**Driven pulley for a snowmobile belt transmission**

**Who needs it, and why**
- Snowmobile makers need the output pulley of a variable V-belt drive. It sits on the jackshaft that turns the track.
- It must change ratio by itself and grip harder under load. Riders never adjust it; tuners do.

**Fits to**
- Belt: 28 degrees included, 35 mm across the top, 12 mm deep. It moves inboard as the ratio rises.
- Jackshaft: 1 inch, 15-tooth spline to ANSI B92.1 (16/32, 30 degrees, flat root) starting 5 mm inboard of the belt's centreline in the lowest ratio and running outboard; plain 25.4 mm journal inboard of that.
- Belt adjuster on the shaft bolt: 32 mm across. It enters the outer end by 20 mm and pushes the pulley open.
- Room: 300 mm diameter; 70 mm inboard and 110 mm outboard of the belt's centreline in the lowest ratio.

**Performance**
- Belt's outer radius at least 120 mm in the lowest ratio, sinking at least 50 mm.
- To match the engine pulley, squeeze without torque is 900 N in the lowest ratio and 1,250 N in the highest, both within 5%.
- Squeeze rises by 14 N (within 1 N) per N m at the jackshaft, as the mean of rising and falling load.
- 300 N m at every hard launch, for the sled's life.
- The engine runs backwards for reverse: 300 N m in the lowest ratio, without releasing the belt.
- Returns to the lowest ratio when the throttle closes.
- 8,000 rpm.

**Conditions**
- Snow, water and belt dust, −30 to 100 °C. No grease near the belt.
- At most 5 kg.
- Tuners can change closing force and torque response while keeping both pulley halves.

**Business**
- 12,000 a year. A middle-priced product: cost matters, but not ahead of life.
- We are a light-alloy casting and machining shop. Our pressure dies don't accept thick, solid sections. Final assembly is by hand.

---

**What the belt and the engine pulley settle**

With 28 degrees included, each belt face rises 1 mm in 4. Sinking the belt by 50 mm needs 25 mm of opening; I take 28.5 mm, which gives 57. On 270 mm sheaves the belt's top rides at 133 mm radius when shut and 76 mm when open. Its underside is then at 64 mm, just outside the cone's inner edge at 63.

About half the belt's pull enters each sheave. If the moving half reacts its share on a helix, 14 N per N m at the shaft means 28 N per N m on the helix. The lead is 2π x 1,000 / 28 = 224 mm; I make it 225. That is a ramp of 36.7 degrees at 48 mm radius, and 45.6 degrees of twist over the stroke.

At 300 N m the helix carries 150 N m and thrusts with 2π x 150,000 / 225 = 4,190 N. With 890 N from a spring, each sheave sees about 5,100 N. The belt wraps only some 210 degrees, so this force sits about 66 mm off the axis. The tilting moment is near 340 N m, equal to 2,700 N at 125 mm radius. That moment, more than the torque, sizes the spokes, bushes and screws.

**Getting past the fixed sheave**

The belt moves inboard, so the inner sheave must be the moving one. The obvious place for spring and cam is behind it. But its plate reaches 46 mm inboard when open, and a 57.5 mm spring behind that makes 103 mm, against 70 allowed. They must go outboard, beyond the fixed sheave.

A sleeve round the shaft could link cam and moving sheave, but it would pass between the fixed sheave and the jackshaft, just where the torque has to cross. So the cam is a cup with four legs that pass through windows in the fixed sheave and are screwed to the moving one.

The fixed sheave's hub then hangs on spokes between the legs. In each half turn I need two legs (20 and 23 degrees), two spokes (15 and 21) and 47 degrees of travel for each leg: 173 of 180 degrees. Three sets would have only 120 degrees each, so there are two rollers.

Sliding buttons would be simpler than rollers. But at a friction of 0.2 the squeeze would swing between about 9 and 22 N per N m as load rises and falls. A 22 mm roller on an 8 mm axle cuts the effective friction to about a third.

**Overrun and reverse**

A closed slot round each roller would handle both directions, but in reverse it would push the sheaves open with 4,190 N against the spring's 894. Instead the ramp is open below, and a plastic back cam sits beside one leg of each pair. On overrun the cam turns back 1.5 degrees and the back cam's helical slope slides on the low spoke. In low gear it turns back 20 degrees and a beak hooks over the spoke's nose at 45 degrees, so reverse torque draws the sheaves shut with about 3,100 N.

**Spring and guidance**

The spring is 6.35 mm chrome-silicon wire, 68 mm outside, with 5.4 active coils and 156 mm free. Its rate is 79,500 x 6.35⁴ / (8 x 61.65³ x 5.4) = 12.8 N/mm. At 86 mm it gives 894 N and at 57.5 mm 1,258 N; it goes solid near 47. Acetal rings at its ends let it turn. A 6 mm spacer on the post stops the cam at full stroke; flat rings on the sheaves stop it when shut.

Two phenolic bushes guide the moving group on the post, their centres 107 mm apart, with 0.13 mm clearance once pressed in. They run dry. The post is 42CrMo4, hardened and ground, and pressed into the fixed sheave over 43 mm with 0.08 mm interference. I estimate that friction alone holds about 400 N m cold but only 250 hot, so the lower part of the seat is knurled.

**Castings**

Cast iron fails on mass: the two 4.5 mm webs alone would weigh 2.9 kg instead of 1.1, and take the pulley past 5 kg.

The moving sheave has thin walls and a 6.5 mm plate, so it is pressure die cast in A380. The fixed sheave's solid spokes and the cam's 12.8 mm legs are too thick for our pressure dies. Both are gravity die cast in A356 and heat treated to T6, which they need for strength as well; each lot gets a hardness check. Gravity casting asks for 1.1 mm of stock on turned faces, drafted windows and blended roots. Cones, bores and the cam's legs are turned and the ramps milled. Twelve swept ribs stiffen each sheave, and each is balanced alone by drilling the rim.

The legs' turned outsides sit in a 109 mm register with 0.06 mm play, so the screws needn't centre anything.

**Small pieces**

Rollers and bushes are turned from phenolic laminate. Back cams and spacer are moulded in PA6-GF30, the spring seats in acetal. Each roller screw is cold headed, with a ground end as the axle, and a stamped tab washer locks it. I buy the snap rings, the four countersunk M8 x 25 cam screws (class 10.9, with locking patch) and the two tapping screws.

**Putting it together**

1. Press the post into the balanced fixed sheave.
2. Fit rollers, tab washers and screws; stop each hexagon with its flats facing the tabs, then bend them.
3. Drop in the lower seat, spacer, spring and upper seat.
4. Lower the cam with its bush and ring, and press it down 70 mm in a fixture.
5. Offer up the moving sheave with its bush, ring and back cams; tighten the four screws and release.

**Check against the brief**

- Room: met. 270 mm diameter; 63 mm inboard at both ends of travel; 100 mm outboard when shut, less when open.
- Belt radius and sink: met, 133 and 57 mm.
- Jackshaft: met. Spline to B92.1 and 25.45 mm pilot.
- Adjuster: it enters a mouth 33 mm wide and 20 mm deep, but its push isn't shown. The cam's turned ring is 44 mm across inside, so a 32 mm body passes through it. The buyer must say whether a wider flange follows; if not, the adjuster needs a collar about 50 mm across to press on that ring, as a lip inside the cam would strike the post when the pulley opens.
- Squeeze without torque: 894 and 1,258 N at nominal size, not yet shown with tolerances. Wire 1% thicker adds 4%, so the spring must be specified by load: 855 to 945 N at 86 mm and 1,188 to 1,312 N at 57.5 mm.
- Squeeze with torque: 14.0 N per N m by calculation; the mean and the friction spread are to be tested.
- 300 N m for life: missed, by my estimate. The tilting moment bends the cam legs once a turn and loads the cam screws with 120 to 148 MPa of alternating stress, more than handbooks allow a stock M8 screw. A first unit must run under rotating belt load, and its screws be examined. The spoke roots, at an estimated 160 MPa against 185 yield for the peak, are also above the alloy's fatigue limit of about 90, and need the same test. Before that, longer cam screws, threaded deeper into heavier legs, must bring the alternating stress within the handbook limit of about 54 MPa (M10 alone has only 1.6 times the area), and deeper spokes must bring their roots below 90 MPa (width alone would take 28 more degrees in each half turn, and even a stroke cut to 25 mm leaves only 18). The sizes have to be worked out, and may cost mass and some of the room left, 7 mm inboard and 10 outboard. The model below has neither change yet, and can't be released without both.
- Reverse: to be tested. Each beak carries about 26 MPa, and is lifted with about 1,560 N, which hangs mainly on one 4.8 mm tapping screw in plastic. Its pull-out strength at 100 °C must be worked out first.
- Return on closed throttle: to be tested. Away from low gear the back cam's slope works against the spring, which balances only 894 / 14 = 64 N m of engine braking near low gear, before the belt's own wedging. The buyer must give the braking torque; if it's higher, back cams and low spokes need a steeper slope.
- 8,000 rpm: to be spin tested.
- Dry running and temperature: to be tested for wear. In low gear the upper bush overhangs the post by 5 mm and sees about 9 MPa under the tilting moment.
- Snow, water and belt dust: not shown. The post and the rollers' axles are only blackened and have no grease, so they need a rustproof running surface; icing and dust are to be tested.
- Mass: met, 4.1 kg.
- Tuning: partly met. Four screws free the cam and spring, though a spring fixture is needed. Less squeeze per N m is easy to get. For more than about 14.4 N per N m the lead falls below 218 mm and the cam turns more than 47 degrees at full stroke; these back cams would then strike the low spokes, and the legs have little room left. Beyond that 3%, a tuner's cam needs its own back cams and a 9.5 mm spacer: 25 mm of stroke still sinks the belt by 50 mm, and over 45.6 degrees makes the lead 197 mm and the response 15.9 N per N m, 14% up. The heavier legs and spokes must leave room for this and, with the screws, bear the extra squeeze; both are still to be checked. The model below doesn't have the tuner's cam, its back cams or its spacer yet. Is a rise of 14% enough for the buyer?
- Cost: not costed. Dies, castings and machining have to be priced at 12,000 a year.

design.py (build123d, millimetres) builds the pieces and their assembly, and ends with product, the parts list, where each made piece names the folder of its shop programs. Its other words: bodies: what moves as one, the first standing still; joins: how the copies of a body hold; joints: a tree, each at 0 in the pose drawn; holds_by: the pair that keeps a setting, or hand, or load; flexible: thin and springy; stops: copies that meet at the end of a range; springs: their two ends; order: each copy with the way it comes from, and how far; show: about six seconds of the product at work; stands: false if it is held, hung or bolted down; mounted: what a wall, door or bench holds; set: formed after fitting; spins: how it spins; part_of: the larger machine; yearly: how many are made in a year; spec: the ratings, loads, sizes and flows of such a product.

FILE: design.py
"""Driven clutch of a snowmobile belt CVT, shut (low gear).

Sheaves, post and cam have their origin on the axis, in the plane where the sheaves meet; the rollers lie on X.
"""
from functools import cache
from math import acos, atan, cos, degrees, hypot, pi, radians, sin, tan

from build123d import *


POSE = 206
STOCK, GRAVITY_STOCK = 0.6, 1.1  # left on machined faces of pressure and gravity die castings
DRAFT = 2.3

# Shift
STROKE = 28.5
LEAD = 225  # of the ramps: 36.7 degrees at the middle of the rollers
RISE = LEAD / 360
TWIST = STROKE / RISE
BACKLASH = 1.5  # degrees that the cam turns back on overrun, from the rollers to the back cams

# Both sheaves
SHEAVE_R, LAND_R, HUB_R = 135, 123, 26
CONE_R = 63  # the belt face starts at a flat ring, where the sheaves meet
CONE_H, RIM_Z, WEB = 18, 23, 4.5  # a groove of 28 degrees, 36 wide at the rim
CONE_ANGLE = round(degrees(atan(CONE_H / (SHEAVE_R - CONE_R))))
RIM_EDGE = [(SHEAVE_R - 0.4, CONE_H - 0.1), (SHEAVE_R, CONE_H + 0.4), (SHEAVE_R, RIM_Z - 0.8), (SHEAVE_R - 0.4, RIM_Z)]
RIB_Z, RIB_W, RIBS, RIB_AT = 22.5, 3, 12, 17
RIB_PATH = [(60, 0.6), (101, -5), (126, -11.2)]  # radius, degrees from RIB_AT
WALL_IN, WALL_OUT, POCKET_CORNER, POCKET_FILLET, CAST_ROUND = 58.8, 65, 4, 2.2, 0.8
BALANCE_R, BALANCE_D, BALANCE_DEPTH = 129, 9, 3  # each sheave is balanced by itself, with drillings placed anew on each casting

# Fixed sheave. Its solid spokes and floor are too thick for a pressure die, so it is gravity die cast, in T6
BOSSES = [RIB_PATH[1], (84, -2.3)]  # the ribs take them in turn
BOSS_D, BOSS_HOLE = 9, 4
EJECTOR_R, EJECTOR_AT, EJECTOR_D, MARK = 100.5, -1.5, 7, 0.3
BALANCE_AT = (105.5, 126.5, 133)
PAD_X, PAD_W, PAD_Z, PAD_FACE, HUMP_W = 74, 22, 37.5, 9.5, 82
PAD_CHAMFER = 1  # clears the bend of the tab washer's key
THRUST_X, THRUST_W, THRUST_Z, THRUST_R = 57.2, 20, 21.5, 3  # the milled face that a roller's hub runs on
WELL_IN, WELL_OUT = 35.2, 39.5
WELL_FLOOR, HUB_Z = 6, 38.5
BELLY_Z, BELLY_R, APRON_R, APRON_Z, APRON_FILLET = -10, 46, 60.5, -5.5, 1.2  # floor, spokes and hub wall reach into the other sheave's recess
WINDOW_IN, WINDOW_OUT, WINDOW_DRAFT = 40.1, 58, 1.5  # at the nose's tip, where the die parts
TALL_SPOKE, SPOKE_FILLET, LOW_FILLET = (78.2, 93.2), 5, 4  # its sides in degrees
SPOKE_MID = sum(TALL_SPOKE) / 2
LOW_BACK, LOW_TOP, NOSE_AT, NOSE_Z = -16.4, 22, 4.6, -GRAVITY_STOCK  # the low spoke, and the nose that meets the back cam
CATCH_H, CATCH_SLOPE = 6, 1.2  # the nose's upper face, in mm and degrees a mm: 45 degrees at its middle
HUB_MARKS = [(49, SPOKE_MID, 7), (62.3, 136.5, 5)]  # ejector marks: radius, degrees, diameter

# Rollers and their screws
ROLLER_D, ROLLER_W, ROLLER_X, ROLLER_Z = 22, 14.2, 41.3, 29
ROLLER_HUB_D, ROLLER_HUB_L = 13, 1.5  # on its outer end, for the thrust at speed
AXLE_D, AXLE_PLAY, ROLLER_BORE = 8, 0.05, 8.1  # the axle's tip fits closely in the well's wall
SCREW_D, SCREW_PITCH, SCREW_L, SCREW_THREAD = 10, 1, 40, 17
SCREW_BLANK = SCREW_D - 0.65 * SCREW_PITCH
HEAD_AF, HEAD_H = 15, 6
TAB_T, TAB_W, TAB_BEND, TAB_KEY, TAB_LOCK, WASHER_D, WASHER_HOLE = 1.5, 7, 0.8, 8.5, 8, 15, 10.4
TAB_KEY_AT, TAB_LOCK_AT = PAD_Z - ROLLER_Z + 0.05, HEAD_AF / 2 + 0.05

# Helix cam. Its skirt and legs are too thick for a pressure die, so it is gravity die cast, in T6
CAM_TOP, CUP_R, STEP_R, STEP_Z, SKIRT_R, SKIRT_Z, CAM_PARTING = 100, 44, 48.3, 84, 55, 60.5, 45.5
TOP_GROOVE_IN, TOP_GROOVE_OUT, TOP_GROOVE_DEPTH = 26, 29.6, 1.2  # the ring inside it is turned
CAM_MARK_R, CAM_MARK_AT, CAM_MARK_D = 35.5, 20, 8
BAND_Z, BAND_FOOT, BAND_TOP = 78.5, (-41, 19.7), (-12.7, 18)  # the raised band round a window: its height, and its ends either side of the hook
CAM_IN, ROOF_Z, CAM_BOSS_Z, LEG_Z = 41.7, 95, 73, -11
LEG_R, LEG_PLAY, LEG_TOP = 54.5, 0.06, 42  # the legs are turned, and centre the cam in the movable sheave's register
LEG_CHAMFER = 4  # clears the spokes' fillets
HOOK_LEG, ARCH_Z, ARCH_SPAN = (53.5, 76.3), 56, 26.7  # the leg's sides and the span of the arch's slope beside it, in degrees
RAMP_LEG = (-38.2, -18)
RAMP_FOOT, RAMP_IN, RAMP_OUT = 35.5, 38, 58
HOOK_AT, HOOK_R, HOOK_SLOPE, HOOK_MOUTH = 48.5, 12, 40, 8.2
HOOK_ROOT, HOOK_TIP = (HOOK_LEG[0], 33.5), (46, 44.7)  # degrees, z
HOOK_Z = ROLLER_Z + RISE * HOOK_AT - 0.9  # under the roller's track, so that the lip stays clear on overrun
BORE_D, RING_T, RING_W, RING_GAP, GROOVE_W, GROOVE_D = 43, 1.5, 2.3, 10, 1.6, 44.2  # for a snap ring SB 43, which has no lugs to foul the post
BUSH_Z, SHOULDER_D = 76, 39.5
BOLT_R, BOLT_D, BOLT_CORE, BOLT_TAP, BOLT_DRILL = 48, 8, 6.8, 21, 26
BOLTS_AT = [sum(leg) / 2 + half for half in (0, 180) for leg in (RAMP_LEG, HOOK_LEG)]

# Movable sheave and back cams
PLATE_Z, HUB_END, SHEAVE_BUSH_Z, PLATE_R, PLATE_WALL = -17.5, -33.5, -31, 63.5, 67
RECESS_R, REGISTER_R, REGISTER_Z, BACK_BALANCE_AT = 61.5, 57, -8.5, (200, 207)
PLATE_RIBS, PLATE_RIB_AT, PLATE_RIB_W, PLATE_RIB_Z = 6, 49, 4.5, -21
CLEAR_D, SINK_D, SMALL_CLEAR_D = 9, 18, 5.5
BACK_IN, BACK_OUT, BACK_TOP = 43.4, 54.2, 29
BEAK_AT, BACK_WALL, BACK_SCREW_AT, BACK_CORE = 17.6, 3.2, 33, (38.5, 50.3)
BACK_PILOT, BACK_PILOT_DEPTH, TONGUE_R, BEAK_CORE_AT, BEAK_CORE_D = 3.9, 22, 1.8, 25.6, 4

# Post, bushes, spring
POST_D, POST_TOP, MOUTH_D = 38, 87, 33  # the mouth takes the jackshaft's shimmed belt adjuster, which presses on the cam's turned ring
POST_END = HUB_END - STROKE - 1  # the movable sheave stays clear of the shaft's bearing
POST_PLAY = 0.22  # 0.13 is left once the bushes are pressed in
SEAT_D, SEAT_TIGHT, KNURL_TOP = 39, 0.08, 14  # knurled below for the torque, ground above
COLLAR_D, COLLAR_H, COLLAR_ROOM = 44, 2.5, 45
SEAT_Z = BELLY_Z + COLLAR_H
POST_BORE, MOUTH_DEPTH, RELIEF_D, RELIEF_W = 26, 20, 37, 2
SPLINE_TEETH, SPLINE_MODULE, SPLINE_SPACE = 15, 25.4 / 16, 2.56  # ANSI B92.1, 16/32 pitch, 30 degrees, flat root side fit
SPLINE_MAJOR, SPLINE_MINOR, SPLINE_Z = 25.9, 22.3, (-5, 35)
PILOT_D, PILOT_RELIEF_D = 25.45, 26.5  # slides on the 1 inch jackshaft, under the belt
PILOT_TOP = SPLINE_Z[0] - 2 - RELIEF_W
BUSH_L, BUSH_TIGHT, EDGE = 16, 0.09, 0.5
SHEAVE_RING_Z, RING_Z = [z + BUSH_L + 0.2 for z in (SHEAVE_BUSH_Z, BUSH_Z)]  # a ring keeps each bush
SPACER_D, SPACER_BORE, SPACER_L = 46, 38.6, CAM_BOSS_Z - STROKE - HUB_Z
SPRING_D, WIRE, COILS, SPRING_FREE = 68, 6.35, 5.4, 156  # 1/4 inch wire; 895 N shut, 1260 N open
SPRING_SEAT_T, SPRING_SEAT_BORE = 1.5, 56
SPRING_Z = WELL_FLOOR + SPRING_SEAT_T
SPRING_L = ROOF_Z - SPRING_SEAT_T - SPRING_Z
HEIGHT = -POST_END

UP = (Align.CENTER, Align.CENTER, Align.MIN)
DOWN = (Align.CENTER, Align.CENTER, Align.MAX)


def polar(r, angle):
    return r * cos(radians(angle)), r * sin(radians(angle))


def profile(*corners, on=Plane.XZ):
    """A closed outline; a third number rounds that corner."""
    with BuildSketch(on) as sketch:
        Polygon(*[tuple(c[:2]) for c in corners], align=None)
        for c in corners:
            if c[2:]:
                fillet(sketch.vertices().sort_by_distance(c[:2])[0], c[2])
    return sketch.sketch


def turned(*corners):
    """The solid of an outline of (radius, z) corners."""
    with BuildPart() as solid:
        revolve(profile(*corners), Axis.Z)
    return solid.part


def wrapped(*corners):
    """The solid with radial sides of an outline of (degrees, z) corners; a third number rounds that edge."""
    middle = (min(c[0] for c in corners) + max(c[0] for c in corners)) / 2
    with BuildPart() as solid:
        loft([profile(*[(x * tan(radians(c[0] - middle)), c[1]) for c in corners], on=Plane.YZ.offset(x)) for x in (28, 64)])
        for angle, z, radius in [c for c in corners if c[2:]]:
            fillet(solid.edges().sort_by_distance((*polar(BOLT_R, angle - middle), z))[0], radius)
    return solid.part.rotate(Axis.Z, middle)


def web_z(r):
    """Height of a sheave's back."""
    return WEB + CONE_H * (r - CONE_R) / (SHEAVE_R - CONE_R)


def pocket(first, wall_out, bosses):
    """The room between rib number first and the next one."""
    with BuildPart() as room:
        with BuildSketch(Plane.XY.offset(RIB_Z)) as plan:
            Circle(LAND_R - 0.5)
            Circle(wall_out, mode=Mode.SUBTRACT)
            for k in (first, first + 1):
                root = RIB_AT + k * 360 / RIBS
                SlotArc(Edge.make_three_point_arc(*[polar(r, root + a) for r, a in RIB_PATH]), RIB_W, mode=Mode.SUBTRACT)
                if bosses:
                    r, a = bosses[k % 2]
                    with Locations(polar(r, root + a)):
                        Circle(BOSS_D / 2, mode=Mode.SUBTRACT)
            add(plan.faces().sort_by(SortBy.AREA)[0], mode=Mode.REPLACE)
            fillet(plan.vertices(), POCKET_CORNER)
        extrude(amount=WEB - 1 - RIB_Z)
        draft(room.faces().filter_by(GeomType.CYLINDER), Plane.XY.offset(RIB_Z), -DRAFT)
        add(turned((50, -1), (SHEAVE_R, -1), (SHEAVE_R, web_z(SHEAVE_R)), (50, web_z(50))), mode=Mode.SUBTRACT)
        fillet([e for e in room.edges() if max(v.Z for v in e.vertices()) < RIB_Z - 0.1], POCKET_FILLET)
    return room.part


def cast_edge(stock):
    """The corner of a sheave's rim at which its die parts."""
    return SHEAVE_R + stock, CONE_H - 0.75 * stock


def dish(wall_in, wall_out, stock, bosses=()):
    """What both sheaves share as cast: cone, rim, ribs and hub wall."""
    with BuildPart() as part:
        add(turned((wall_in - 0.8, -stock), (CONE_R, -stock), cast_edge(stock), (SHEAVE_R + stock - 0.2, RIM_Z + stock),
                   (LAND_R + 0.6 + stock, RIM_Z + stock), (LAND_R + 0.5, RIB_Z), (wall_in, RIB_Z, CAST_ROUND)))
        pair = pocket(0, wall_out, bosses), pocket(1, wall_out, bosses)
        add([room.rotate(Axis.Z, a, transform=True) for room in pair for a in range(0, 360, 720 // RIBS)], mode=Mode.SUBTRACT)
        tops = part.edges().filter_by_position(Axis.Z, RIB_Z, RIB_Z)
        fillet([e for e in tops if wall_in + 1 < hypot((e @ 0.5).X, (e @ 0.5).Y) < LAND_R], CAST_ROUND)
    return part.part


def ring_groove(z):
    """Corners of a snap ring's groove in a bush seat."""
    return (BORE_D / 2, z), (GROOVE_D / 2, z), (GROOVE_D / 2, z + GROOVE_W), (BORE_D / 2, z + GROOVE_W)


def dish_stock(*inner):
    """What the lathe takes off cone and rim, and on through those corners."""
    return turned(*inner, (CONE_R, 0), *RIM_EDGE, (LAND_R, RIM_Z), (LAND_R, RIM_Z + 2), (SHEAVE_R + 2, RIM_Z + 2), (SHEAVE_R + 2, inner[0][1]))


def balance_drillings(angles):
    with BuildPart() as holes, Locations([(*polar(BALANCE_R, a), RIM_Z) for a in angles]):
        Cylinder(BALANCE_D / 2, BALANCE_DEPTH, align=DOWN)
    return holes.part


def roller_axis(x):
    """A plane square to the roller's axis, looking outward, its y up."""
    return Plane((x, 0, ROLLER_Z), x_dir=(0, 1, 0), z_dir=(1, 0, 0))


def hump():
    """The hub wall rises to the pad that carries a roller's screw."""
    foot, top = (HUMP_W / 2 + 2, RIB_Z - 1), (PAD_W / 2, PAD_Z - 0.4)
    with BuildPart() as part:
        add(turned((WALL_IN, RIB_Z - 1), (WALL_OUT, RIB_Z - 1), (WALL_OUT - 0.8, PAD_Z + 1), (WALL_IN + 0.6, PAD_Z + 1)))
        extrude(profile((-foot[0], foot[1]), foot, top, (-top[0], top[1]), on=Plane.YZ), PAD_X, dir=(1, 0, 0), mode=Mode.INTERSECT)
        fillet([e for e in part.edges() if e.geom_type != GeomType.LINE and e.center().Z > RIB_Z + 2], CAST_ROUND)
    return part.part


def pad():
    inner, outer = THRUST_X - 0.8, PAD_X + 0.8
    with BuildPart() as part:
        with BuildSketch(Plane.XY.offset(PAD_Z)), Locations((inner, 0)):
            RectangleRounded(outer - inner, PAD_W, 2, align=(Align.MIN, Align.CENTER))
        extrude(amount=NOSE_Z - PAD_Z)
        draft([f for f in part.faces() if abs(f.normal_at().Z) < 0.5], Plane.XY.offset(PAD_Z), 1.5)
        fillet(part.edges().group_by(Axis.Z)[-1], 1.5)
        add(turned((APRON_R, -2), (SHEAVE_R, -2), (SHEAVE_R, WEB - 1), (APRON_R, WEB - 1)), mode=Mode.SUBTRACT)
    with BuildPart() as foot:  # its blend into the web
        add(part.part)
        add(turned((50, 0), (CONE_R, 1), (outer + 6, WEB), *[(r, web_z(r) - 0.2) for r in (outer + 6, 50)]))
        fillet([e for e in foot.edges(Select.NEW) if e.center().Z > web_z(hypot(e.center().X, e.center().Y)) - 0.5], POCKET_FILLET + 0.6)
        Cylinder(WALL_OUT - 2, 2 * HUB_Z, mode=Mode.SUBTRACT)
        add(part.part)
    return foot.part


def nose_top(z):
    """The corner at that height on the nose's upper face, over which the back cam's beak hooks."""
    return NOSE_AT - CATCH_SLOPE * (z - NOSE_Z), z


def nose_under(z):
    """The same on its lower face, which slides on the back cam."""
    return NOSE_AT + 0.4 + (z - NOSE_Z) / RISE, z


def window(height, *low_spoke):
    """The room between the tall spokes, so far above or below the parting. The low spoke crosses it; all roots are blended."""
    parting, start, span = Plane.XY.offset(NOSE_Z), TALL_SPOKE[1] - 180, 180 + TALL_SPOKE[0] - TALL_SPOKE[1]
    with BuildPart() as room:
        with BuildSketch(parting) as plan:
            with BuildLine():
                inner, outer = CenterArc((0, 0), WINDOW_IN, start, span), CenterArc((0, 0), WINDOW_OUT, start, span)
                Line(inner @ 0, outer @ 0)
                Line(inner @ 1, outer @ 1)
            make_face()
            fillet(plan.vertices(), SPOKE_FILLET)
        extrude(amount=height)
        draft([f for f in room.faces() if abs(f.normal_at().Z) < 0.5], parting, -WINDOW_DRAFT if height > 0 else WINDOW_DRAFT)
        add(wrapped(*low_spoke), mode=Mode.SUBTRACT)
        fillet([e for e in room.edges(Select.NEW) if abs(hypot(e.center().X, e.center().Y) - BOLT_R) > 5], LOW_FILLET)
    return room.part


def hub():
    """Post seat, spring well and apron, tied by two tall spokes, and by two low ones under the rollers. All four are solid."""
    apron, bore = APRON_R + GRAVITY_STOCK, SEAT_D / 2 - GRAVITY_STOCK
    knee = nose_top(NOSE_Z + CATCH_H + 1.4)
    room = window(HUB_Z - NOSE_Z, (LOW_BACK, NOSE_Z - 1), nose_top(NOSE_Z - 1), (*knee, 5), (knee[0] - 0.4, LOW_TOP - 5, 3), (LOW_BACK + 0.6, LOW_TOP, 2))
    with BuildPart() as part:
        add(turned((0, BELLY_Z), (BELLY_R, BELLY_Z), (apron - 0.2, APRON_Z), (apron, NOSE_Z, 1), (CONE_R, NOSE_Z), (CONE_R, RIB_Z),
                   (WELL_OUT + 0.3, RIB_Z, 3), (WELL_OUT, PAD_Z, 1.5), (WELL_IN + 1, PAD_Z, CAST_ROUND), (WELL_IN, WELL_FLOOR, 1.2),
                   (HUB_R + 0.8, WELL_FLOOR, 1.2), (HUB_R, HUB_Z, 1), (bore, HUB_Z), (bore - 1.5, WELL_FLOOR, 6), (0, WELL_FLOOR)), rotation=(0, 0, SPOKE_MID))
        with PolarLocations(0, 2):
            add(room, mode=Mode.SUBTRACT)
    return part.part


def lower_window():
    deep = BELLY_Z - 0.3
    return window(deep - NOSE_Z, (LOW_BACK - 0.4, NOSE_Z + 1), nose_under(NOSE_Z + 1), nose_under(deep - 0.3), (LOW_BACK - 0.1, deep - 0.3))


def screw_lead(shank=1):
    """The pin that cores a roller screw's hole through the pad."""
    r, depth = AXLE_D / 2, PAD_X - THRUST_X + 3.5
    return roller_axis(PAD_X + 1.5).location * turned((0, shank), (r - 0.2, shank), (r - 0.2, 0), (r - 1, -depth), (0, -depth))


@cache
def fixed_casting():
    with BuildPart() as part:
        add(dish(WALL_IN + 2, WALL_OUT, GRAVITY_STOCK, BOSSES))
        add(hub())
        with PolarLocations(0, 2):
            add(hump())
            add(pad())
            add([lower_window(), screw_lead()], mode=Mode.SUBTRACT)
        for k, (r, a) in enumerate(BOSSES):
            with Locations((0, 0, RIB_Z)), PolarLocations(r, RIBS // 2, RIB_AT + k * 360 / RIBS + a):
                Cone(BOSS_HOLE / 2 - 0.4, BOSS_HOLE / 2, RIB_Z - web_z(r) - 2, align=DOWN, mode=Mode.SUBTRACT)
        with Locations((0, 0, web_z(EJECTOR_R) - MARK)), PolarLocations(EJECTOR_R, RIBS // 2, EJECTOR_AT), Locations(Rot(Y=-CONE_ANGLE)):
            Cone(EJECTOR_D / 2 - MARK, EJECTOR_D / 2 + MARK, 2 * MARK, align=UP, mode=Mode.SUBTRACT)
        for r, a, d in HUB_MARKS:
            with Locations((0, 0, RIB_Z)), PolarLocations(r, 2, a):
                Cone(d / 2 - MARK, d / 2, MARK, align=DOWN, mode=Mode.SUBTRACT)
    return part.part


def make_fixed_sheave():
    with BuildPart() as part:
        add(fixed_casting())
        add(dish_stock((APRON_R, BELLY_Z), (APRON_R, 0, APRON_FILLET)), mode=Mode.SUBTRACT)
        add(turned((0, BELLY_Z), (COLLAR_ROOM / 2, BELLY_Z), (COLLAR_ROOM / 2, SEAT_Z), (SEAT_D / 2 + EDGE, SEAT_Z), (SEAT_D / 2, SEAT_Z + EDGE),
                   (SEAT_D / 2, HUB_Z), (0, HUB_Z)), mode=Mode.SUBTRACT)
        with BuildSketch(Plane.XY.offset(THRUST_Z)), PolarLocations(THRUST_X - THRUST_R, 2):
            SlotOverall(THRUST_W, 2 * THRUST_R, rotation=90)
        extrude(amount=PAD_Z, mode=Mode.SUBTRACT)
        with PolarLocations(0, 2), Locations(roller_axis(PAD_X)):
            Box(PAD_W + 2, 2 * PAD_FACE, 2, align=UP, mode=Mode.SUBTRACT)
            Cylinder(SCREW_D / 2, PAD_X - THRUST_X + 2, align=DOWN, mode=Mode.SUBTRACT)
            Cylinder(AXLE_D / 2, SCREW_L + 2, align=DOWN, mode=Mode.SUBTRACT)
            with Locations((0, PAD_Z - ROLLER_Z)):
                side = hypot(PAD_CHAMFER, PAD_CHAMFER)
                Box(PAD_W + 2, side, side, rotation=(45, 0, 0), mode=Mode.SUBTRACT)
        add(balance_drillings(BALANCE_AT), mode=Mode.SUBTRACT)
    return part.part


def plate_rib():
    """Ties the movable sheave's hub to its hub wall."""
    top, root, sunk = PLATE_RIB_W / 2, PLATE_RIB_W / 2 + 0.4, PLATE_Z + 0.1
    side = [(root + 2, sunk + 1), (root + 2, sunk), (root, sunk, 1.5), (top, PLATE_RIB_Z, 1)]
    with BuildPart() as part:
        section = profile(*side, *[(-y, *rest) for y, *rest in side[::-1]], on=Plane.YZ.offset(HUB_R - 1))
        extrude(section, PLATE_R - HUB_R + 2, dir=(1, 0, 0))
    return part.part

@cache
def movable_casting():
    """Ribbed like the fixed sheave, with a plate for the cam's legs."""
    top, bore, shoulder, step = LEG_Z + STOCK, BORE_D / 2 - STOCK, SHOULDER_D / 2, SHEAVE_BUSH_Z + STOCK
    ledge, recess = REGISTER_Z + STOCK, RECESS_R - STOCK
    with BuildPart() as part:
        add(dish(PLATE_R, PLATE_WALL, STOCK))
        mirror(about=Plane.XY, mode=Mode.REPLACE)
        add(turned((bore + 0.2, top), (LEG_R - STOCK - 0.2, top, 0.8), (LEG_R - STOCK, ledge), (REGISTER_R, ledge), (REGISTER_R + 0.4, top, 0.8),
                   (recess - 0.3, top, 1), (recess + 0.2, STOCK), (CONE_R, STOCK), (PLATE_R + 1, -2), (PLATE_R + 1, PLATE_RIB_Z - 0.3), (PLATE_R - 0.3, PLATE_RIB_Z - 0.3),
                   (PLATE_R - 0.6, PLATE_Z, 1.5), (HUB_R + 1, PLATE_Z, 3), (HUB_R + 0.3, HUB_END, 1), (shoulder - 0.3, HUB_END), (shoulder - 0.6, step), (bore - 0.5, step, 0.6)))
        with PolarLocations(0, PLATE_RIBS, PLATE_RIB_AT):
            add(plate_rib())
    return part.part

def make_movable_sheave():
    with BuildPart() as part:
        add(movable_casting())
        add([dish_stock((LEG_R, -2), (LEG_R, 0)).mirror(Plane.XY), balance_drillings(BACK_BALANCE_AT).mirror(Plane.XY)], mode=Mode.SUBTRACT)
        r = BORE_D / 2
        add(turned((0, HUB_END), (SHOULDER_D / 2, HUB_END), (SHOULDER_D / 2, SHEAVE_BUSH_Z), (r, SHEAVE_BUSH_Z), *ring_groove(SHEAVE_RING_Z),
                   (r, LEG_Z - EDGE), (r + EDGE, LEG_Z), (LEG_R, LEG_Z), (LEG_R, REGISTER_Z), (RECESS_R, REGISTER_Z),
                   (RECESS_R, -0.3), (RECESS_R + 0.3, 0), (0, 0)), mode=Mode.SUBTRACT)
        add(turned((HUB_R, HUB_END), (HUB_R, -RIM_Z - 1), (HUB_R + 2, 1 - RIM_Z), (HUB_R + 2, HUB_END)), mode=Mode.SUBTRACT)  # chucking spigot
        with Locations([Pos(*polar(BOLT_R, a), PLATE_Z) * Rot(X=180) for a in BOLTS_AT]):
            CounterSinkHole(CLEAR_D / 2, SINK_D / 2, -PLATE_Z, 90)
        with Locations((0, 0, PLATE_Z)), PolarLocations(BOLT_R, 2, BACK_SCREW_AT):
            Cylinder(SMALL_CLEAR_D / 2, -PLATE_Z, align=UP, mode=Mode.SUBTRACT)
    return part.part


def ramp_point(x):
    """Where a roller on X touches its ramp, x from the axis."""
    slope, r = atan(LEAD / (2 * pi * x)), ROLLER_D / 2 + 0.06
    return Vector(x, -r * sin(slope), ROLLER_Z + r * cos(slope))


def ramp_room(stock=0):
    """The room under a ramp: the roller's line of touch, swept along the helix."""
    start, down = -4, Vector(0, 1.5, -40)
    a, b = ramp_point(RAMP_IN), ramp_point(RAMP_OUT)
    with BuildPart() as room:
        path = Edge.make_helix(LEAD, RISE * (HOOK_AT - start), BOLT_R, center=(0, 0, ROLLER_Z))
        sweep(Face(Wire.make_polygon([a, b, b + down, a + down])), path, is_frenet=True)
    return Pos(Z=RISE * start - stock) * Rot(Z=start) * room.part


def hook_outline():
    """The end of a window, seen from outside at HOOK_AT: the two ends of its arc, and its mouth."""
    x, z = polar(HOOK_R, HOOK_SLOPE - 90)
    mouth = (-HOOK_MOUTH, HOOK_Z + z - (x + HOOK_MOUTH) * tan(radians(HOOK_SLOPE)))
    return mouth, (x, HOOK_Z + z), (-HOOK_R, HOOK_Z), (-HOOK_R, mouth[1])


@cache
def cam_outside():
    """Cup, skirt and the raised bands round the windows, as cast and solid."""
    foot, skirt, far, groove = LEG_Z - GRAVITY_STOCK, SKIRT_R + GRAVITY_STOCK, SKIRT_R + 5, CAM_TOP - TOP_GROOVE_DEPTH
    with BuildPart() as band:
        outline = profile(*[(y, CAM_PARTING + 1.5) for y in BAND_FOOT], (BAND_TOP[1], BAND_Z, 9), (BAND_TOP[0], BAND_Z, 6), on=Plane.YZ.offset(far - 2))
        extrude(outline, 32, dir=(-1, 0, 0.36))  # its top slopes up to the cup
    with BuildPart() as part:
        add(turned((0, foot), (LEG_R + 0.8, foot), (skirt + 0.8, CAM_PARTING), (far, CAM_PARTING),
                   (far, SKIRT_Z - 5), (SKIRT_R - 2.3, SKIRT_Z + 2.3, 2), (STEP_R + 1, SKIRT_Z + 3, 2.5), (STEP_R, STEP_Z - 2, 3),
                   (CUP_R + 1, STEP_Z, 3), (CUP_R, CAM_TOP, 2.5), (TOP_GROOVE_OUT, CAM_TOP), (TOP_GROOVE_OUT - 1, groove),
                   (TOP_GROOVE_IN + 0.6, groove), (TOP_GROOVE_IN - 0.4, CAM_TOP + GRAVITY_STOCK), (0, CAM_TOP + GRAVITY_STOCK)))
        with PolarLocations(0, 2, HOOK_AT):
            add(band.part)
        add(turned((skirt + 1, CAM_PARTING - 1), (2 * far, CAM_PARTING - 1), (2 * far, STEP_Z), (skirt, STEP_Z)), mode=Mode.SUBTRACT)
        with Locations((0, 0, CAM_TOP)), PolarLocations(CAM_MARK_R, 4, CAM_MARK_AT):  # ejector marks
            Cone(CAM_MARK_D / 2 - MARK, CAM_MARK_D / 2, MARK, align=DOWN, mode=Mode.SUBTRACT)
    return part.part


def tongue(play=0):
    """The back cam's half-round tongue, or its groove in the hook leg."""
    pin = Cone(TONGUE_R + 0.5 + play, TONGUE_R + play, BACK_TOP - LEG_Z - 5 + 8 * play, align=UP, mode=Mode.PRIVATE)
    return Pos(*polar(BOLT_R, HOOK_LEG[0]), LEG_Z - 6 * play) * pin


def leg_chamfer(angle, top):
    """Takes an inner corner off a leg."""
    with BuildPart() as prism:
        with BuildSketch(Plane.XY.offset(LEG_Z - 2)), PolarLocations(CAM_IN, 1, angle):
            RegularPolygon(LEG_CHAMFER, 4)
        extrude(amount=top - LEG_Z + 2, taper=0.8)
    return prism.part


@cache
def cam_casting():
    (r0, r1), (h0, h1) = RAMP_LEG, HOOK_LEG
    foot, step, bore = LEG_Z - 2, BUSH_Z + GRAVITY_STOCK, BORE_D / 2 - GRAVITY_STOCK
    with BuildPart() as part:
        add(cam_outside())
        add(turned((0, foot), (CAM_IN, foot), (CAM_IN - 1.2, CAM_BOSS_Z - 1), (CAM_IN - 2.4, ROOF_Z, 2), (HUB_R + 0.8, ROOF_Z, 1),
                   (HUB_R, CAM_BOSS_Z, 1), (SHOULDER_D / 2, CAM_BOSS_Z), (SHOULDER_D / 2 - 0.2, step), (0, step)), mode=Mode.SUBTRACT)
        add(turned((0, step), (bore - 0.6, step), (bore + 0.2, CAM_TOP + 2), (0, CAM_TOP + 2)), mode=Mode.SUBTRACT)
        with PolarLocations(0, 2):  # the window between ramp leg and hook leg, and the arch beyond it
            add(wrapped((r1 - 0.9, foot), (h0 + 0.9, foot), HOOK_ROOT, HOOK_TIP, (10, RAMP_FOOT), (r1, RAMP_FOOT, 1.5)), mode=Mode.SUBTRACT)
            add(wrapped((h1 - 1, foot), (r0 + 181.1, foot), (r0 + 180, ARCH_Z, 3), (h1 + ARCH_SPAN, ARCH_Z, 3), (h1, RAMP_FOOT, 5)), mode=Mode.SUBTRACT)
            add([leg_chamfer(r0 + 0.7, ARCH_Z - 1), *[leg_chamfer(a, RAMP_FOOT - 1) for a in (r1 - 0.5, h0 + 0.5, h1 - 0.5)]], mode=Mode.SUBTRACT)
            add(ramp_room(GRAVITY_STOCK), mode=Mode.SUBTRACT)
            add(tongue(0.25), mode=Mode.SUBTRACT)
    return part.part


def make_helix_cam():
    mouth, arc_start, arc_end, corner = hook_outline()
    with BuildPart() as hook:
        with BuildSketch(Plane.YZ.offset(CAM_IN - 5)):
            with BuildLine():
                Polyline(arc_end, corner, mouth, arc_start)
                ThreePointArc(arc_start, (0, HOOK_Z + HOOK_R), arc_end)
            make_face()
        extrude(amount=25, dir=(1, 0, 0))
    with BuildPart() as part:
        add(cam_casting())
        leg, r = LEG_R - LEG_PLAY / 2, BORE_D / 2
        add(turned((0, LEG_Z), (leg - EDGE, LEG_Z), (leg, LEG_Z + EDGE), (leg, LEG_TOP), (SKIRT_R, LEG_TOP + EDGE), (SKIRT_R, CAM_TOP),
                   (SKIRT_R + 4, CAM_TOP), (SKIRT_R + 4, LEG_Z - 2), (0, LEG_Z - 2)), mode=Mode.SUBTRACT)
        add(turned((0, BUSH_Z), (r, BUSH_Z), *ring_groove(RING_Z), (r, CAM_TOP - EDGE), (r + EDGE, CAM_TOP), (TOP_GROOVE_IN + 1, CAM_TOP),
                   (TOP_GROOVE_IN + 1, CAM_TOP + 2), (0, CAM_TOP + 2)), mode=Mode.SUBTRACT)
        with PolarLocations(0, 2):
            add(ramp_room(), mode=Mode.SUBTRACT)
        with PolarLocations(0, 2, HOOK_AT):
            add(hook.part, mode=Mode.SUBTRACT)
        with Locations([(*polar(BOLT_R, a), LEG_Z) for a in BOLTS_AT]):
            Cylinder(BOLT_D / 2, BOLT_TAP, align=UP, mode=Mode.SUBTRACT)
            Cylinder(BOLT_CORE / 2, BOLT_DRILL, align=UP, mode=Mode.SUBTRACT)
    return part.part


def back_cam_slope(angle, inset=0):
    """The corner at that angle on the back cam's slope."""
    return angle, NOSE_Z + RISE * (angle - nose_under(NOSE_Z)[0] - BACKLASH) - 1.2 * inset


def back_cam_beak():
    """Corners of the back cam's low end, from its foot up to the tip that overhangs the nose."""
    throat = BEAK_AT + CATCH_SLOPE * (CATCH_H + 0.6)
    return (throat + 0.3, LEG_Z), (throat, NOSE_Z - 0.6), (BEAK_AT, NOSE_Z + CATCH_H)


def back_cam_block(*corners, inset=0):
    """A piece of the wedge with that outline, inset from its round sides."""
    r0, r1 = BACK_IN + inset, BACK_OUT - inset
    with BuildPart() as part:
        add(turned((r0, LEG_Z - 1), (r1, LEG_Z - 1), (r1 - 0.5, BACK_TOP + 1), (r0 + 0.5, BACK_TOP + 1)))
        add(wrapped(*corners), mode=Mode.INTERSECT)
        if inset:
            fillet([e for e in part.edges() if e.center().Z > LEG_Z], 0.7)
    return part.part


def make_back_cam():
    """In low gear, reverse torque hooks its beak over the spoke's nose, which draws the sheaves shut; the hook leg backs it."""
    heel, (a0, a1), (start, z) = HOOK_LEG[0], BACK_CORE, back_cam_slope(BEAK_AT - 2)
    with BuildPart() as room:  # over its slope, a helix like the ramps
        path = Edge.make_helix(LEAD, RISE * (heel + 2 - start), BOLT_R, center=(0, 0, z))
        sweep(profile((RAMP_IN, z), (RAMP_OUT, z), (RAMP_OUT, z + 30), (RAMP_IN, z + 30)), path, is_frenet=True)
    with BuildPart() as part:
        add(back_cam_block(*back_cam_beak(), (BEAK_AT + 2, BACK_TOP + 0.5), (heel - 0.1, BACK_TOP + 0.5), (heel + 0.75, LEG_Z)))
        add(room.part, rotation=(0, 0, start), mode=Mode.SUBTRACT)
        add(tongue())
        add(back_cam_block((a0, LEG_Z - 1), (a1, LEG_Z - 1), back_cam_slope(a1 - 0.6, BACK_WALL), back_cam_slope(a0 + 0.5, BACK_WALL), inset=BACK_WALL),
            mode=Mode.SUBTRACT)
        with Locations((*polar(BOLT_R, BACK_SCREW_AT), LEG_Z)):
            Cone(BACK_PILOT / 2 + 0.1, BACK_PILOT / 2 - 0.15, BACK_PILOT_DEPTH, align=UP, mode=Mode.SUBTRACT)
        with Locations((*polar(BOLT_R + 0.8, BEAK_CORE_AT), NOSE_Z + BACK_WALL)):  # cored from above, so that the beak's face stays whole
            Cone(BEAK_CORE_D / 2, BEAK_CORE_D / 2 + 0.4, 15, align=UP, mode=Mode.SUBTRACT)
    return part.part


def spline_flank(d, side):
    """The point at that diameter on the involute flank of the gap on X."""
    pitch_d, involute = SPLINE_TEETH * SPLINE_MODULE, lambda a: tan(a) - a
    half = SPLINE_SPACE / pitch_d + involute(pi / 6) - involute(acos(pitch_d * cos(pi / 6) / d))
    return polar(d / 2, side * degrees(half))


def make_post():
    r, seat, bore, relief, pilot = (POST_D - POST_PLAY) / 2, (SEAT_D + SEAT_TIGHT) / 2, POST_BORE / 2, RELIEF_D / 2, PILOT_D / 2
    with BuildSketch() as gap:
        with BuildLine():
            left, right = [ThreePointArc([spline_flank(d, side) for d in (SPLINE_MINOR - 0.4, 24, SPLINE_MAJOR)]) for side in (1, -1)]
            Line(left @ 0, right @ 0)
            Line(left @ 1, right @ 1)
        make_face()
    with BuildPart() as part:
        add(turned((pilot + 1, POST_END), (r - 1, POST_END), (r, POST_END + 1), (r, BELLY_Z), (COLLAR_D / 2, BELLY_Z), (COLLAR_D / 2, SEAT_Z), (seat, SEAT_Z),
                   (seat, HUB_Z - 3), (r, HUB_Z - 1), (r, POST_TOP - 1), (r - 1, POST_TOP), (MOUTH_D / 2, POST_TOP), (MOUTH_D / 2, POST_TOP - MOUTH_DEPTH),
                   (bore, POST_TOP - MOUTH_DEPTH), (bore, SPLINE_Z[1] + 2), (SPLINE_MINOR / 2, SPLINE_Z[1]), (SPLINE_MINOR / 2, SPLINE_Z[0]),
                   (pilot - 0.15, PILOT_TOP + RELIEF_W), (PILOT_RELIEF_D / 2, PILOT_TOP + RELIEF_W), (PILOT_RELIEF_D / 2, PILOT_TOP), (pilot, PILOT_TOP), (pilot, POST_END + 1)))
        for z in (BELLY_Z, HUB_Z):  # run-outs for the grinding wheel
            add(turned((relief, z), (relief, z - RELIEF_W), (seat + 1, z - RELIEF_W), (seat + 1, z)), mode=Mode.SUBTRACT)
        with BuildSketch(), PolarLocations(0, SPLINE_TEETH):  # the broach runs right through, and leaves lands in the pilot
            add(gap.sketch)
        extrude(amount=POST_TOP, both=True, mode=Mode.SUBTRACT)
    return part.part


def sleeve(outer, bore, length, edge=EDGE):
    with BuildPart() as part:
        Cylinder(outer / 2, length, align=UP)
        Cylinder(bore / 2, length, align=UP, mode=Mode.SUBTRACT)
        if edge:
            chamfer(part.edges().filter_by(GeomType.CIRCLE), edge)
    return part.part


def make_bush():
    return sleeve(BORE_D + BUSH_TIGHT, POST_D, BUSH_L)


def make_spacer():
    with BuildPart() as part:
        add(turned((SPACER_BORE / 2 + 0.1, 0), (SPACER_D / 2, 0), (SPACER_D / 2 - 0.1, SPACER_L), (SPACER_BORE / 2, SPACER_L)))
    return part.part


def make_roller():
    r, hub_r, bore, end = ROLLER_D / 2, ROLLER_HUB_D / 2, ROLLER_BORE / 2, ROLLER_W + ROLLER_HUB_L
    with BuildPart() as part:
        add(turned((bore, 0), (r, 0), (r, ROLLER_W), (hub_r, ROLLER_W), (hub_r, end), (bore, end)))
        chamfer([e for e in part.edges().filter_by(GeomType.CIRCLE) if abs(e.radius - hub_r) > 0.1], EDGE)
    return part.part


def make_spring_seat():
    return sleeve(SPRING_D, SPRING_SEAT_BORE, SPRING_SEAT_T, 0)


def make_spring():
    return sleeve(SPRING_D, SPRING_D - 2 * WIRE, SPRING_L, 0)


def make_roller_screw():
    """Its origin is under the head; the plain end is the roller's axle."""
    r, neck, axle, flat = SCREW_D / 2, SCREW_BLANK / 2, (AXLE_D - AXLE_PLAY) / 2, HEAD_AF / 2
    with BuildPart() as part:
        with BuildSketch(Plane.XY.offset(0.5)):
            RegularPolygon(flat, 6, major_radius=False)
        extrude(amount=HEAD_H - 0.5)
        add(turned((0, 0), (flat + 1.3, 0), (flat + 1.3, HEAD_H - 0.9), (flat - 0.3, HEAD_H), (0, HEAD_H)), mode=Mode.INTERSECT)
        add(turned((0, 1), (flat - 0.8, 1), (flat - 0.8, 0), (neck, 0), (neck, -SCREW_PITCH), (r, -SCREW_PITCH), (r, -SCREW_THREAD),
                   (neck, -SCREW_THREAD), (axle, -SCREW_THREAD - 1.2), (axle, 0.6 - SCREW_L), (axle - 0.6, -SCREW_L), (0, -SCREW_L)))
    return part.part


def make_tab_washer(locked=True):
    """Its key tab lies on the pad; the two others are bent up against the screw's head after fitting."""
    t, key, lock, outer = TAB_T, TAB_KEY_AT, TAB_LOCK_AT, TAB_BEND + TAB_T
    flat = lock + TAB_LOCK - TAB_BEND - outer + pi / 2 * (TAB_BEND + t / 2)
    bent = [(lock + t, 0, outer), (lock + t, TAB_LOCK), (lock, TAB_LOCK), (lock, t, TAB_BEND)] if locked else [(flat, 0), (flat, t)]
    with BuildPart() as key_tab:
        extrude(profile((0, 0), (key, 0, TAB_BEND), (key, -TAB_KEY), (key + t, -TAB_KEY), (key + t, t, outer), (0, t), on=Plane.YZ), TAB_W / 2, both=True)
        fillet(key_tab.edges().filter_by(Axis.Y).group_by(Axis.Z)[0], t)
    with BuildPart() as lock_tab:
        extrude(profile((0, 0), *bent, (0, t)), TAB_W / 2, both=True)
        tip = lock_tab.faces().sort_by(Axis.Z if locked else Axis.X)[-1]
        fillet(tip.edges().sort_by(SortBy.LENGTH)[:2], t)
    with BuildPart() as part:
        Cylinder(WASHER_D / 2, t, align=UP)
        add(key_tab.part)
        with PolarLocations(0, 2):
            add(lock_tab.part)
        Hole(WASHER_HOLE / 2)
    return part.part


def make_cam_screw():
    """Countersunk socket screw, ISO 10642 M8 x 25"""
    with BuildPart() as part:
        add(turned((0, 0), (8.96, 0), (4, -4.96), (4, -24.2), (3.2, -25), (0, -25)))
        with BuildSketch():
            RegularPolygon(2.5, 6, major_radius=False)
        extrude(amount=-3.5, mode=Mode.SUBTRACT)
    return part.part


def make_back_cam_screw():
    """Pan head tapping screw 4.8 x 19"""
    with BuildPart() as part:
        add(turned((0, 4), (3, 4), (4.55, 2.3), (4.55, 0), (2.4, 0), (2.4, -15.2), (0.5, -19), (0, -19)))
        with Locations((0, 0, 4)):
            Box(4.5, 1, 2, align=DOWN, mode=Mode.SUBTRACT)
            Box(1, 4.5, 2, align=DOWN, mode=Mode.SUBTRACT)
    return part.part


def make_snap_ring():
    with BuildPart() as part:
        with BuildSketch():
            Circle(GROOVE_D / 2)
            Circle(GROOVE_D / 2 - RING_W, mode=Mode.SUBTRACT)
            Rectangle(RING_GAP, GROOVE_D, align=(Align.CENTER, Align.MAX), mode=Mode.SUBTRACT)
        extrude(amount=RING_T)
    return part.part

if __name__ == "__main__":
    home = Location((0, 0, HEIGHT), (0, 0, POSE))
    sides = [home, home * Rot(Z=180)]
    under = lambda angle: home * Pos(*polar(BOLT_R, angle), PLATE_Z) * Rot(X=180)
    bush, seat, roller, washer, screw = make_bush(), make_spring_seat(), make_roller(), make_tab_washer(), make_roller_screw()
    ring, back_cam, cam_screw, small_screw = make_snap_ring(), make_back_cam(), make_cam_screw(), make_back_cam_screw()
    assembly = Compound(children=[
        home * make_fixed_sheave(),  # Fixed sheave-1
        home * make_post(),  # Post-1
        home * make_movable_sheave(),  # Movable sheave-1
        home * make_helix_cam(),  # Helix cam-1
        *[home * Pos(Z=z) * bush for z in (SHEAVE_BUSH_Z, BUSH_Z)],  # Bush
        *[Pos(Z=HEIGHT + z) * ring for z in (SHEAVE_RING_Z, RING_Z)],  # Snap ring
        home * Pos(Z=HUB_Z) * make_spacer(),  # Spacer-1
        *[home * Pos(Z=z) * seat for z in (WELL_FLOOR, SPRING_Z + SPRING_L)],  # Spring seat
        home * Pos(Z=SPRING_Z) * make_spring(),  # Spring-1
        *[side * roller_axis(ROLLER_X).location * roller for side in sides],  # Roller
        *[side * roller_axis(PAD_X).location * washer for side in sides],  # Tab washer
        *[side * roller_axis(PAD_X + TAB_T).location * Rot(Z=30) * screw for side in sides],  # Roller screw
        *[side * back_cam for side in sides],  # Back cam
        *[under(a) * cam_screw for a in BOLTS_AT],  # Cam screw
        *[under(BACK_SCREW_AT + a) * small_screw for a in (0, 180)],  # Back cam screw
    ])

OUT = {1: [*polar(1, POSE), 0], 2: [*polar(1, POSE + 180), 0]}  # the rollers' axes
ROLL = hypot(STROKE, radians(TWIST) * BOLT_R) / (pi * ROLLER_D) * 360  # a roller's turn over the stroke
ABOVE, BELOW = [0, 0, 1], [0, 0, -1]

product = {
    "name": "Snowmobile CVT driven clutch",
    "yearly": 12000,
    "part_of": "snowmobile belt transmission",
    "stands": False,
    "mounted": ["Post-1"],

    "pieces": {
        "Fixed sheave": {"folder": "fixed_sheave", "material": "aluminium A356", "finish": "cast aluminium",  # T6
                         "threads": [{"male": False, "d": SCREW_D, "pitch": SCREW_PITCH, "from": [s * PAD_X, 0, ROLLER_Z], "to": [s * THRUST_X, 0, ROLLER_Z]}
                                     for s in (1, -1)]},
        "Movable sheave": {"folder": "movable_sheave", "material": "aluminium A380", "finish": "cast aluminium"},
        "Helix cam": {"folder": "helix_cam", "material": "aluminium A356", "finish": "cast aluminium"},  # T6
        "Post": {"folder": "post", "material": "alloy steel 42CrMo4", "finish": "blackened steel"},
        "Bush": {"folder": "bush", "material": "phenolic laminate", "finish": "black plastic"},  # a dry-running bearing grade
        "Spacer": {"folder": "spacer", "material": "PA6-GF30", "finish": "black plastic"},
        "Spring": {"folder": "spring", "material": "spring steel", "finish": "black paint"},  # chrome-silicon wire, peened and preset
        "Spring seat": {"folder": "spring_seat", "material": "acetal (POM)", "finish": "white plastic"},
        "Roller": {"folder": "roller", "material": "phenolic laminate", "finish": "#4a3d1e plastic"},
        "Roller screw": {"folder": "roller_screw", "material": "bolt steel 23MnB4", "finish": "blackened steel",
                         "threads": [{"male": True, "d": SCREW_D, "pitch": SCREW_PITCH, "from": [0, 0, -1], "to": [0, 0, -SCREW_THREAD]}]},
        "Tab washer": {"folder": "tab_washer", "material": "steel DC01", "finish": "zinc steel", "set": True},
        "Back cam": {"folder": "back_cam", "material": "PA6-GF30", "finish": "#d8d6b4 plastic"},
        "Snap ring": {"bought": "internal snap ring SB 43", "material": "spring steel", "finish": "blackened steel", "flexible": True, "grams": 4},
        "Cam screw": {"bought": "ISO10642 M8x25"},  # class 10.9, with a locking patch
        "Back cam screw": {"bought": "TAPPING 4.8x19"},
    },
    "bodies": {
        # The spacer lies loose on the post, and the spring only has its upper end in the cam, slipping on its seats
        "fixed": ["Post-1", "Fixed sheave-1"],
        "movable": ["Movable sheave-1", "Helix cam-1", "Bush-1", "Bush-2", "Snap ring-1", "Snap ring-2", "Spring-1", "Spring seat-2",
                    "Back cam-1", "Back cam-2", "Back cam screw-1", "Back cam screw-2", *[f"Cam screw-{k}" for k in (1, 2, 3, 4)]],
        **{f"roller {k}": [f"Roller-{k}"] for k in OUT},
    },
    "joins": [["Post-1", "Fixed sheave-1", "press"], ["Bush-1", "Movable sheave-1", "press"],
              ["Bush-2", "Helix cam-1", "press"], ["Snap ring-1", "Movable sheave-1", "snap"], ["Snap ring-2", "Helix cam-1", "snap"]],
    "joints": [
        # The ramps lie on the rollers only under drive. On overrun the cam turns back by BACKLASH to the back cams; shut, by 20 degrees to their beaks
        {"name": "shift", "type": "screw", "on": "fixed", "moves": "movable", "at": [0, 0, HEIGHT], "axis": ABOVE, "pitch": LEAD, "range": [-TWIST, 0], "holds_by": "load"},
        *[{"name": f"roll {k}", "type": "hinge", "on": "fixed", "moves": f"roller {k}", "at": [BOLT_R * x, BOLT_R * y, HEIGHT + ROLLER_Z], "axis": [x, y, 0]}
          for k, (x, y, _) in OUT.items()],
    ],
    "stops": [{"joint": "shift", "at": 0, "between": ["Movable sheave-1", "Fixed sheave-1"]},
              {"joint": "shift", "at": -TWIST, "between": ["Helix cam-1", "Spacer-1"]}],
    "spins": {"axis": ABOVE, "at": [0, 0, HEIGHT]},  # it turns with the jackshaft, in that shaft's bearings
    "springs": [{"copy": "Spring-1", "from": ["fixed", [0, 0, HEIGHT + SPRING_Z]], "to": ["movable", [0, 0, HEIGHT + SPRING_Z + SPRING_L]]}],
    "order": [
        {"put": ["Post-1"]},
        {"put": ["Fixed sheave-1"], "from": ABOVE, "travel": 110},
        {"put": ["Roller-1", "Roller-2"], "from": ABOVE, "travel": 30},
        *[{"put": [f"{piece}-{k}"], "path": [[out * x, out * y, 0], [0, 0, 30]]}
          for k, (x, y, _) in OUT.items() for piece, out in (("Tab washer", 10), ("Roller screw", SCREW_L + 0.2))],
        *[{"put": [copy], "from": ABOVE, "travel": 100} for copy in ("Spring seat-1", "Spacer-1", "Spring-1", "Spring seat-2")],
        {"group": "cam", "steps": [{"put": ["Helix cam-1"]}, {"put": ["Bush-2"], "from": ABOVE, "travel": 30},
                                   {"put": ["Snap ring-2"], "from": ABOVE, "travel": 15}]},
        # A fixture presses the cam down on the spring, by 70 mm, until the cam screws are tight
        {"put": ["@cam"], "from": ABOVE, "travel": 120},
        {"group": "sheave", "steps": [{"put": ["Movable sheave-1"]}, {"put": ["Bush-1"], "from": ABOVE, "travel": 25},
                                      {"put": ["Snap ring-1"], "from": ABOVE, "travel": 10},
                                      {"put": ["Back cam-1", "Back cam-2"], "from": ABOVE, "travel": 15},
                                      {"put": ["Back cam screw-1", "Back cam screw-2"], "from": BELOW, "travel": 35}]},
        {"put": ["@sheave"], "from": BELOW, "travel": 95},
        {"put": [f"Cam screw-{k}" for k in (1, 2, 3, 4)], "from": BELOW, "travel": 40},
    ],
    "spec": {"size": [270, 270, CAM_TOP + HEIGHT], "grams": 4100, "loads": [
        {"joint": "shift", "newton_metres": 150},
        {"on": "Fixed sheave-1", "newtons": 2700, "way": ABOVE, "at": [*polar(125, POSE), HEIGHT + 16]},
        {"on": "Movable sheave-1", "newtons": 2700, "way": BELOW, "at": [*polar(125, POSE), HEIGHT - 16]}]},
    "show": [{"move": {"spin": spin, "shift": -TWIST * share, "roll 1": ROLL * share, "roll 2": ROLL * share}, "seconds": seconds}
             for spin, share, seconds in ((0, 1, 1.5), (0, 0, 1.5), (180, 1, 1.5), (360, 0, 1.5))],
}
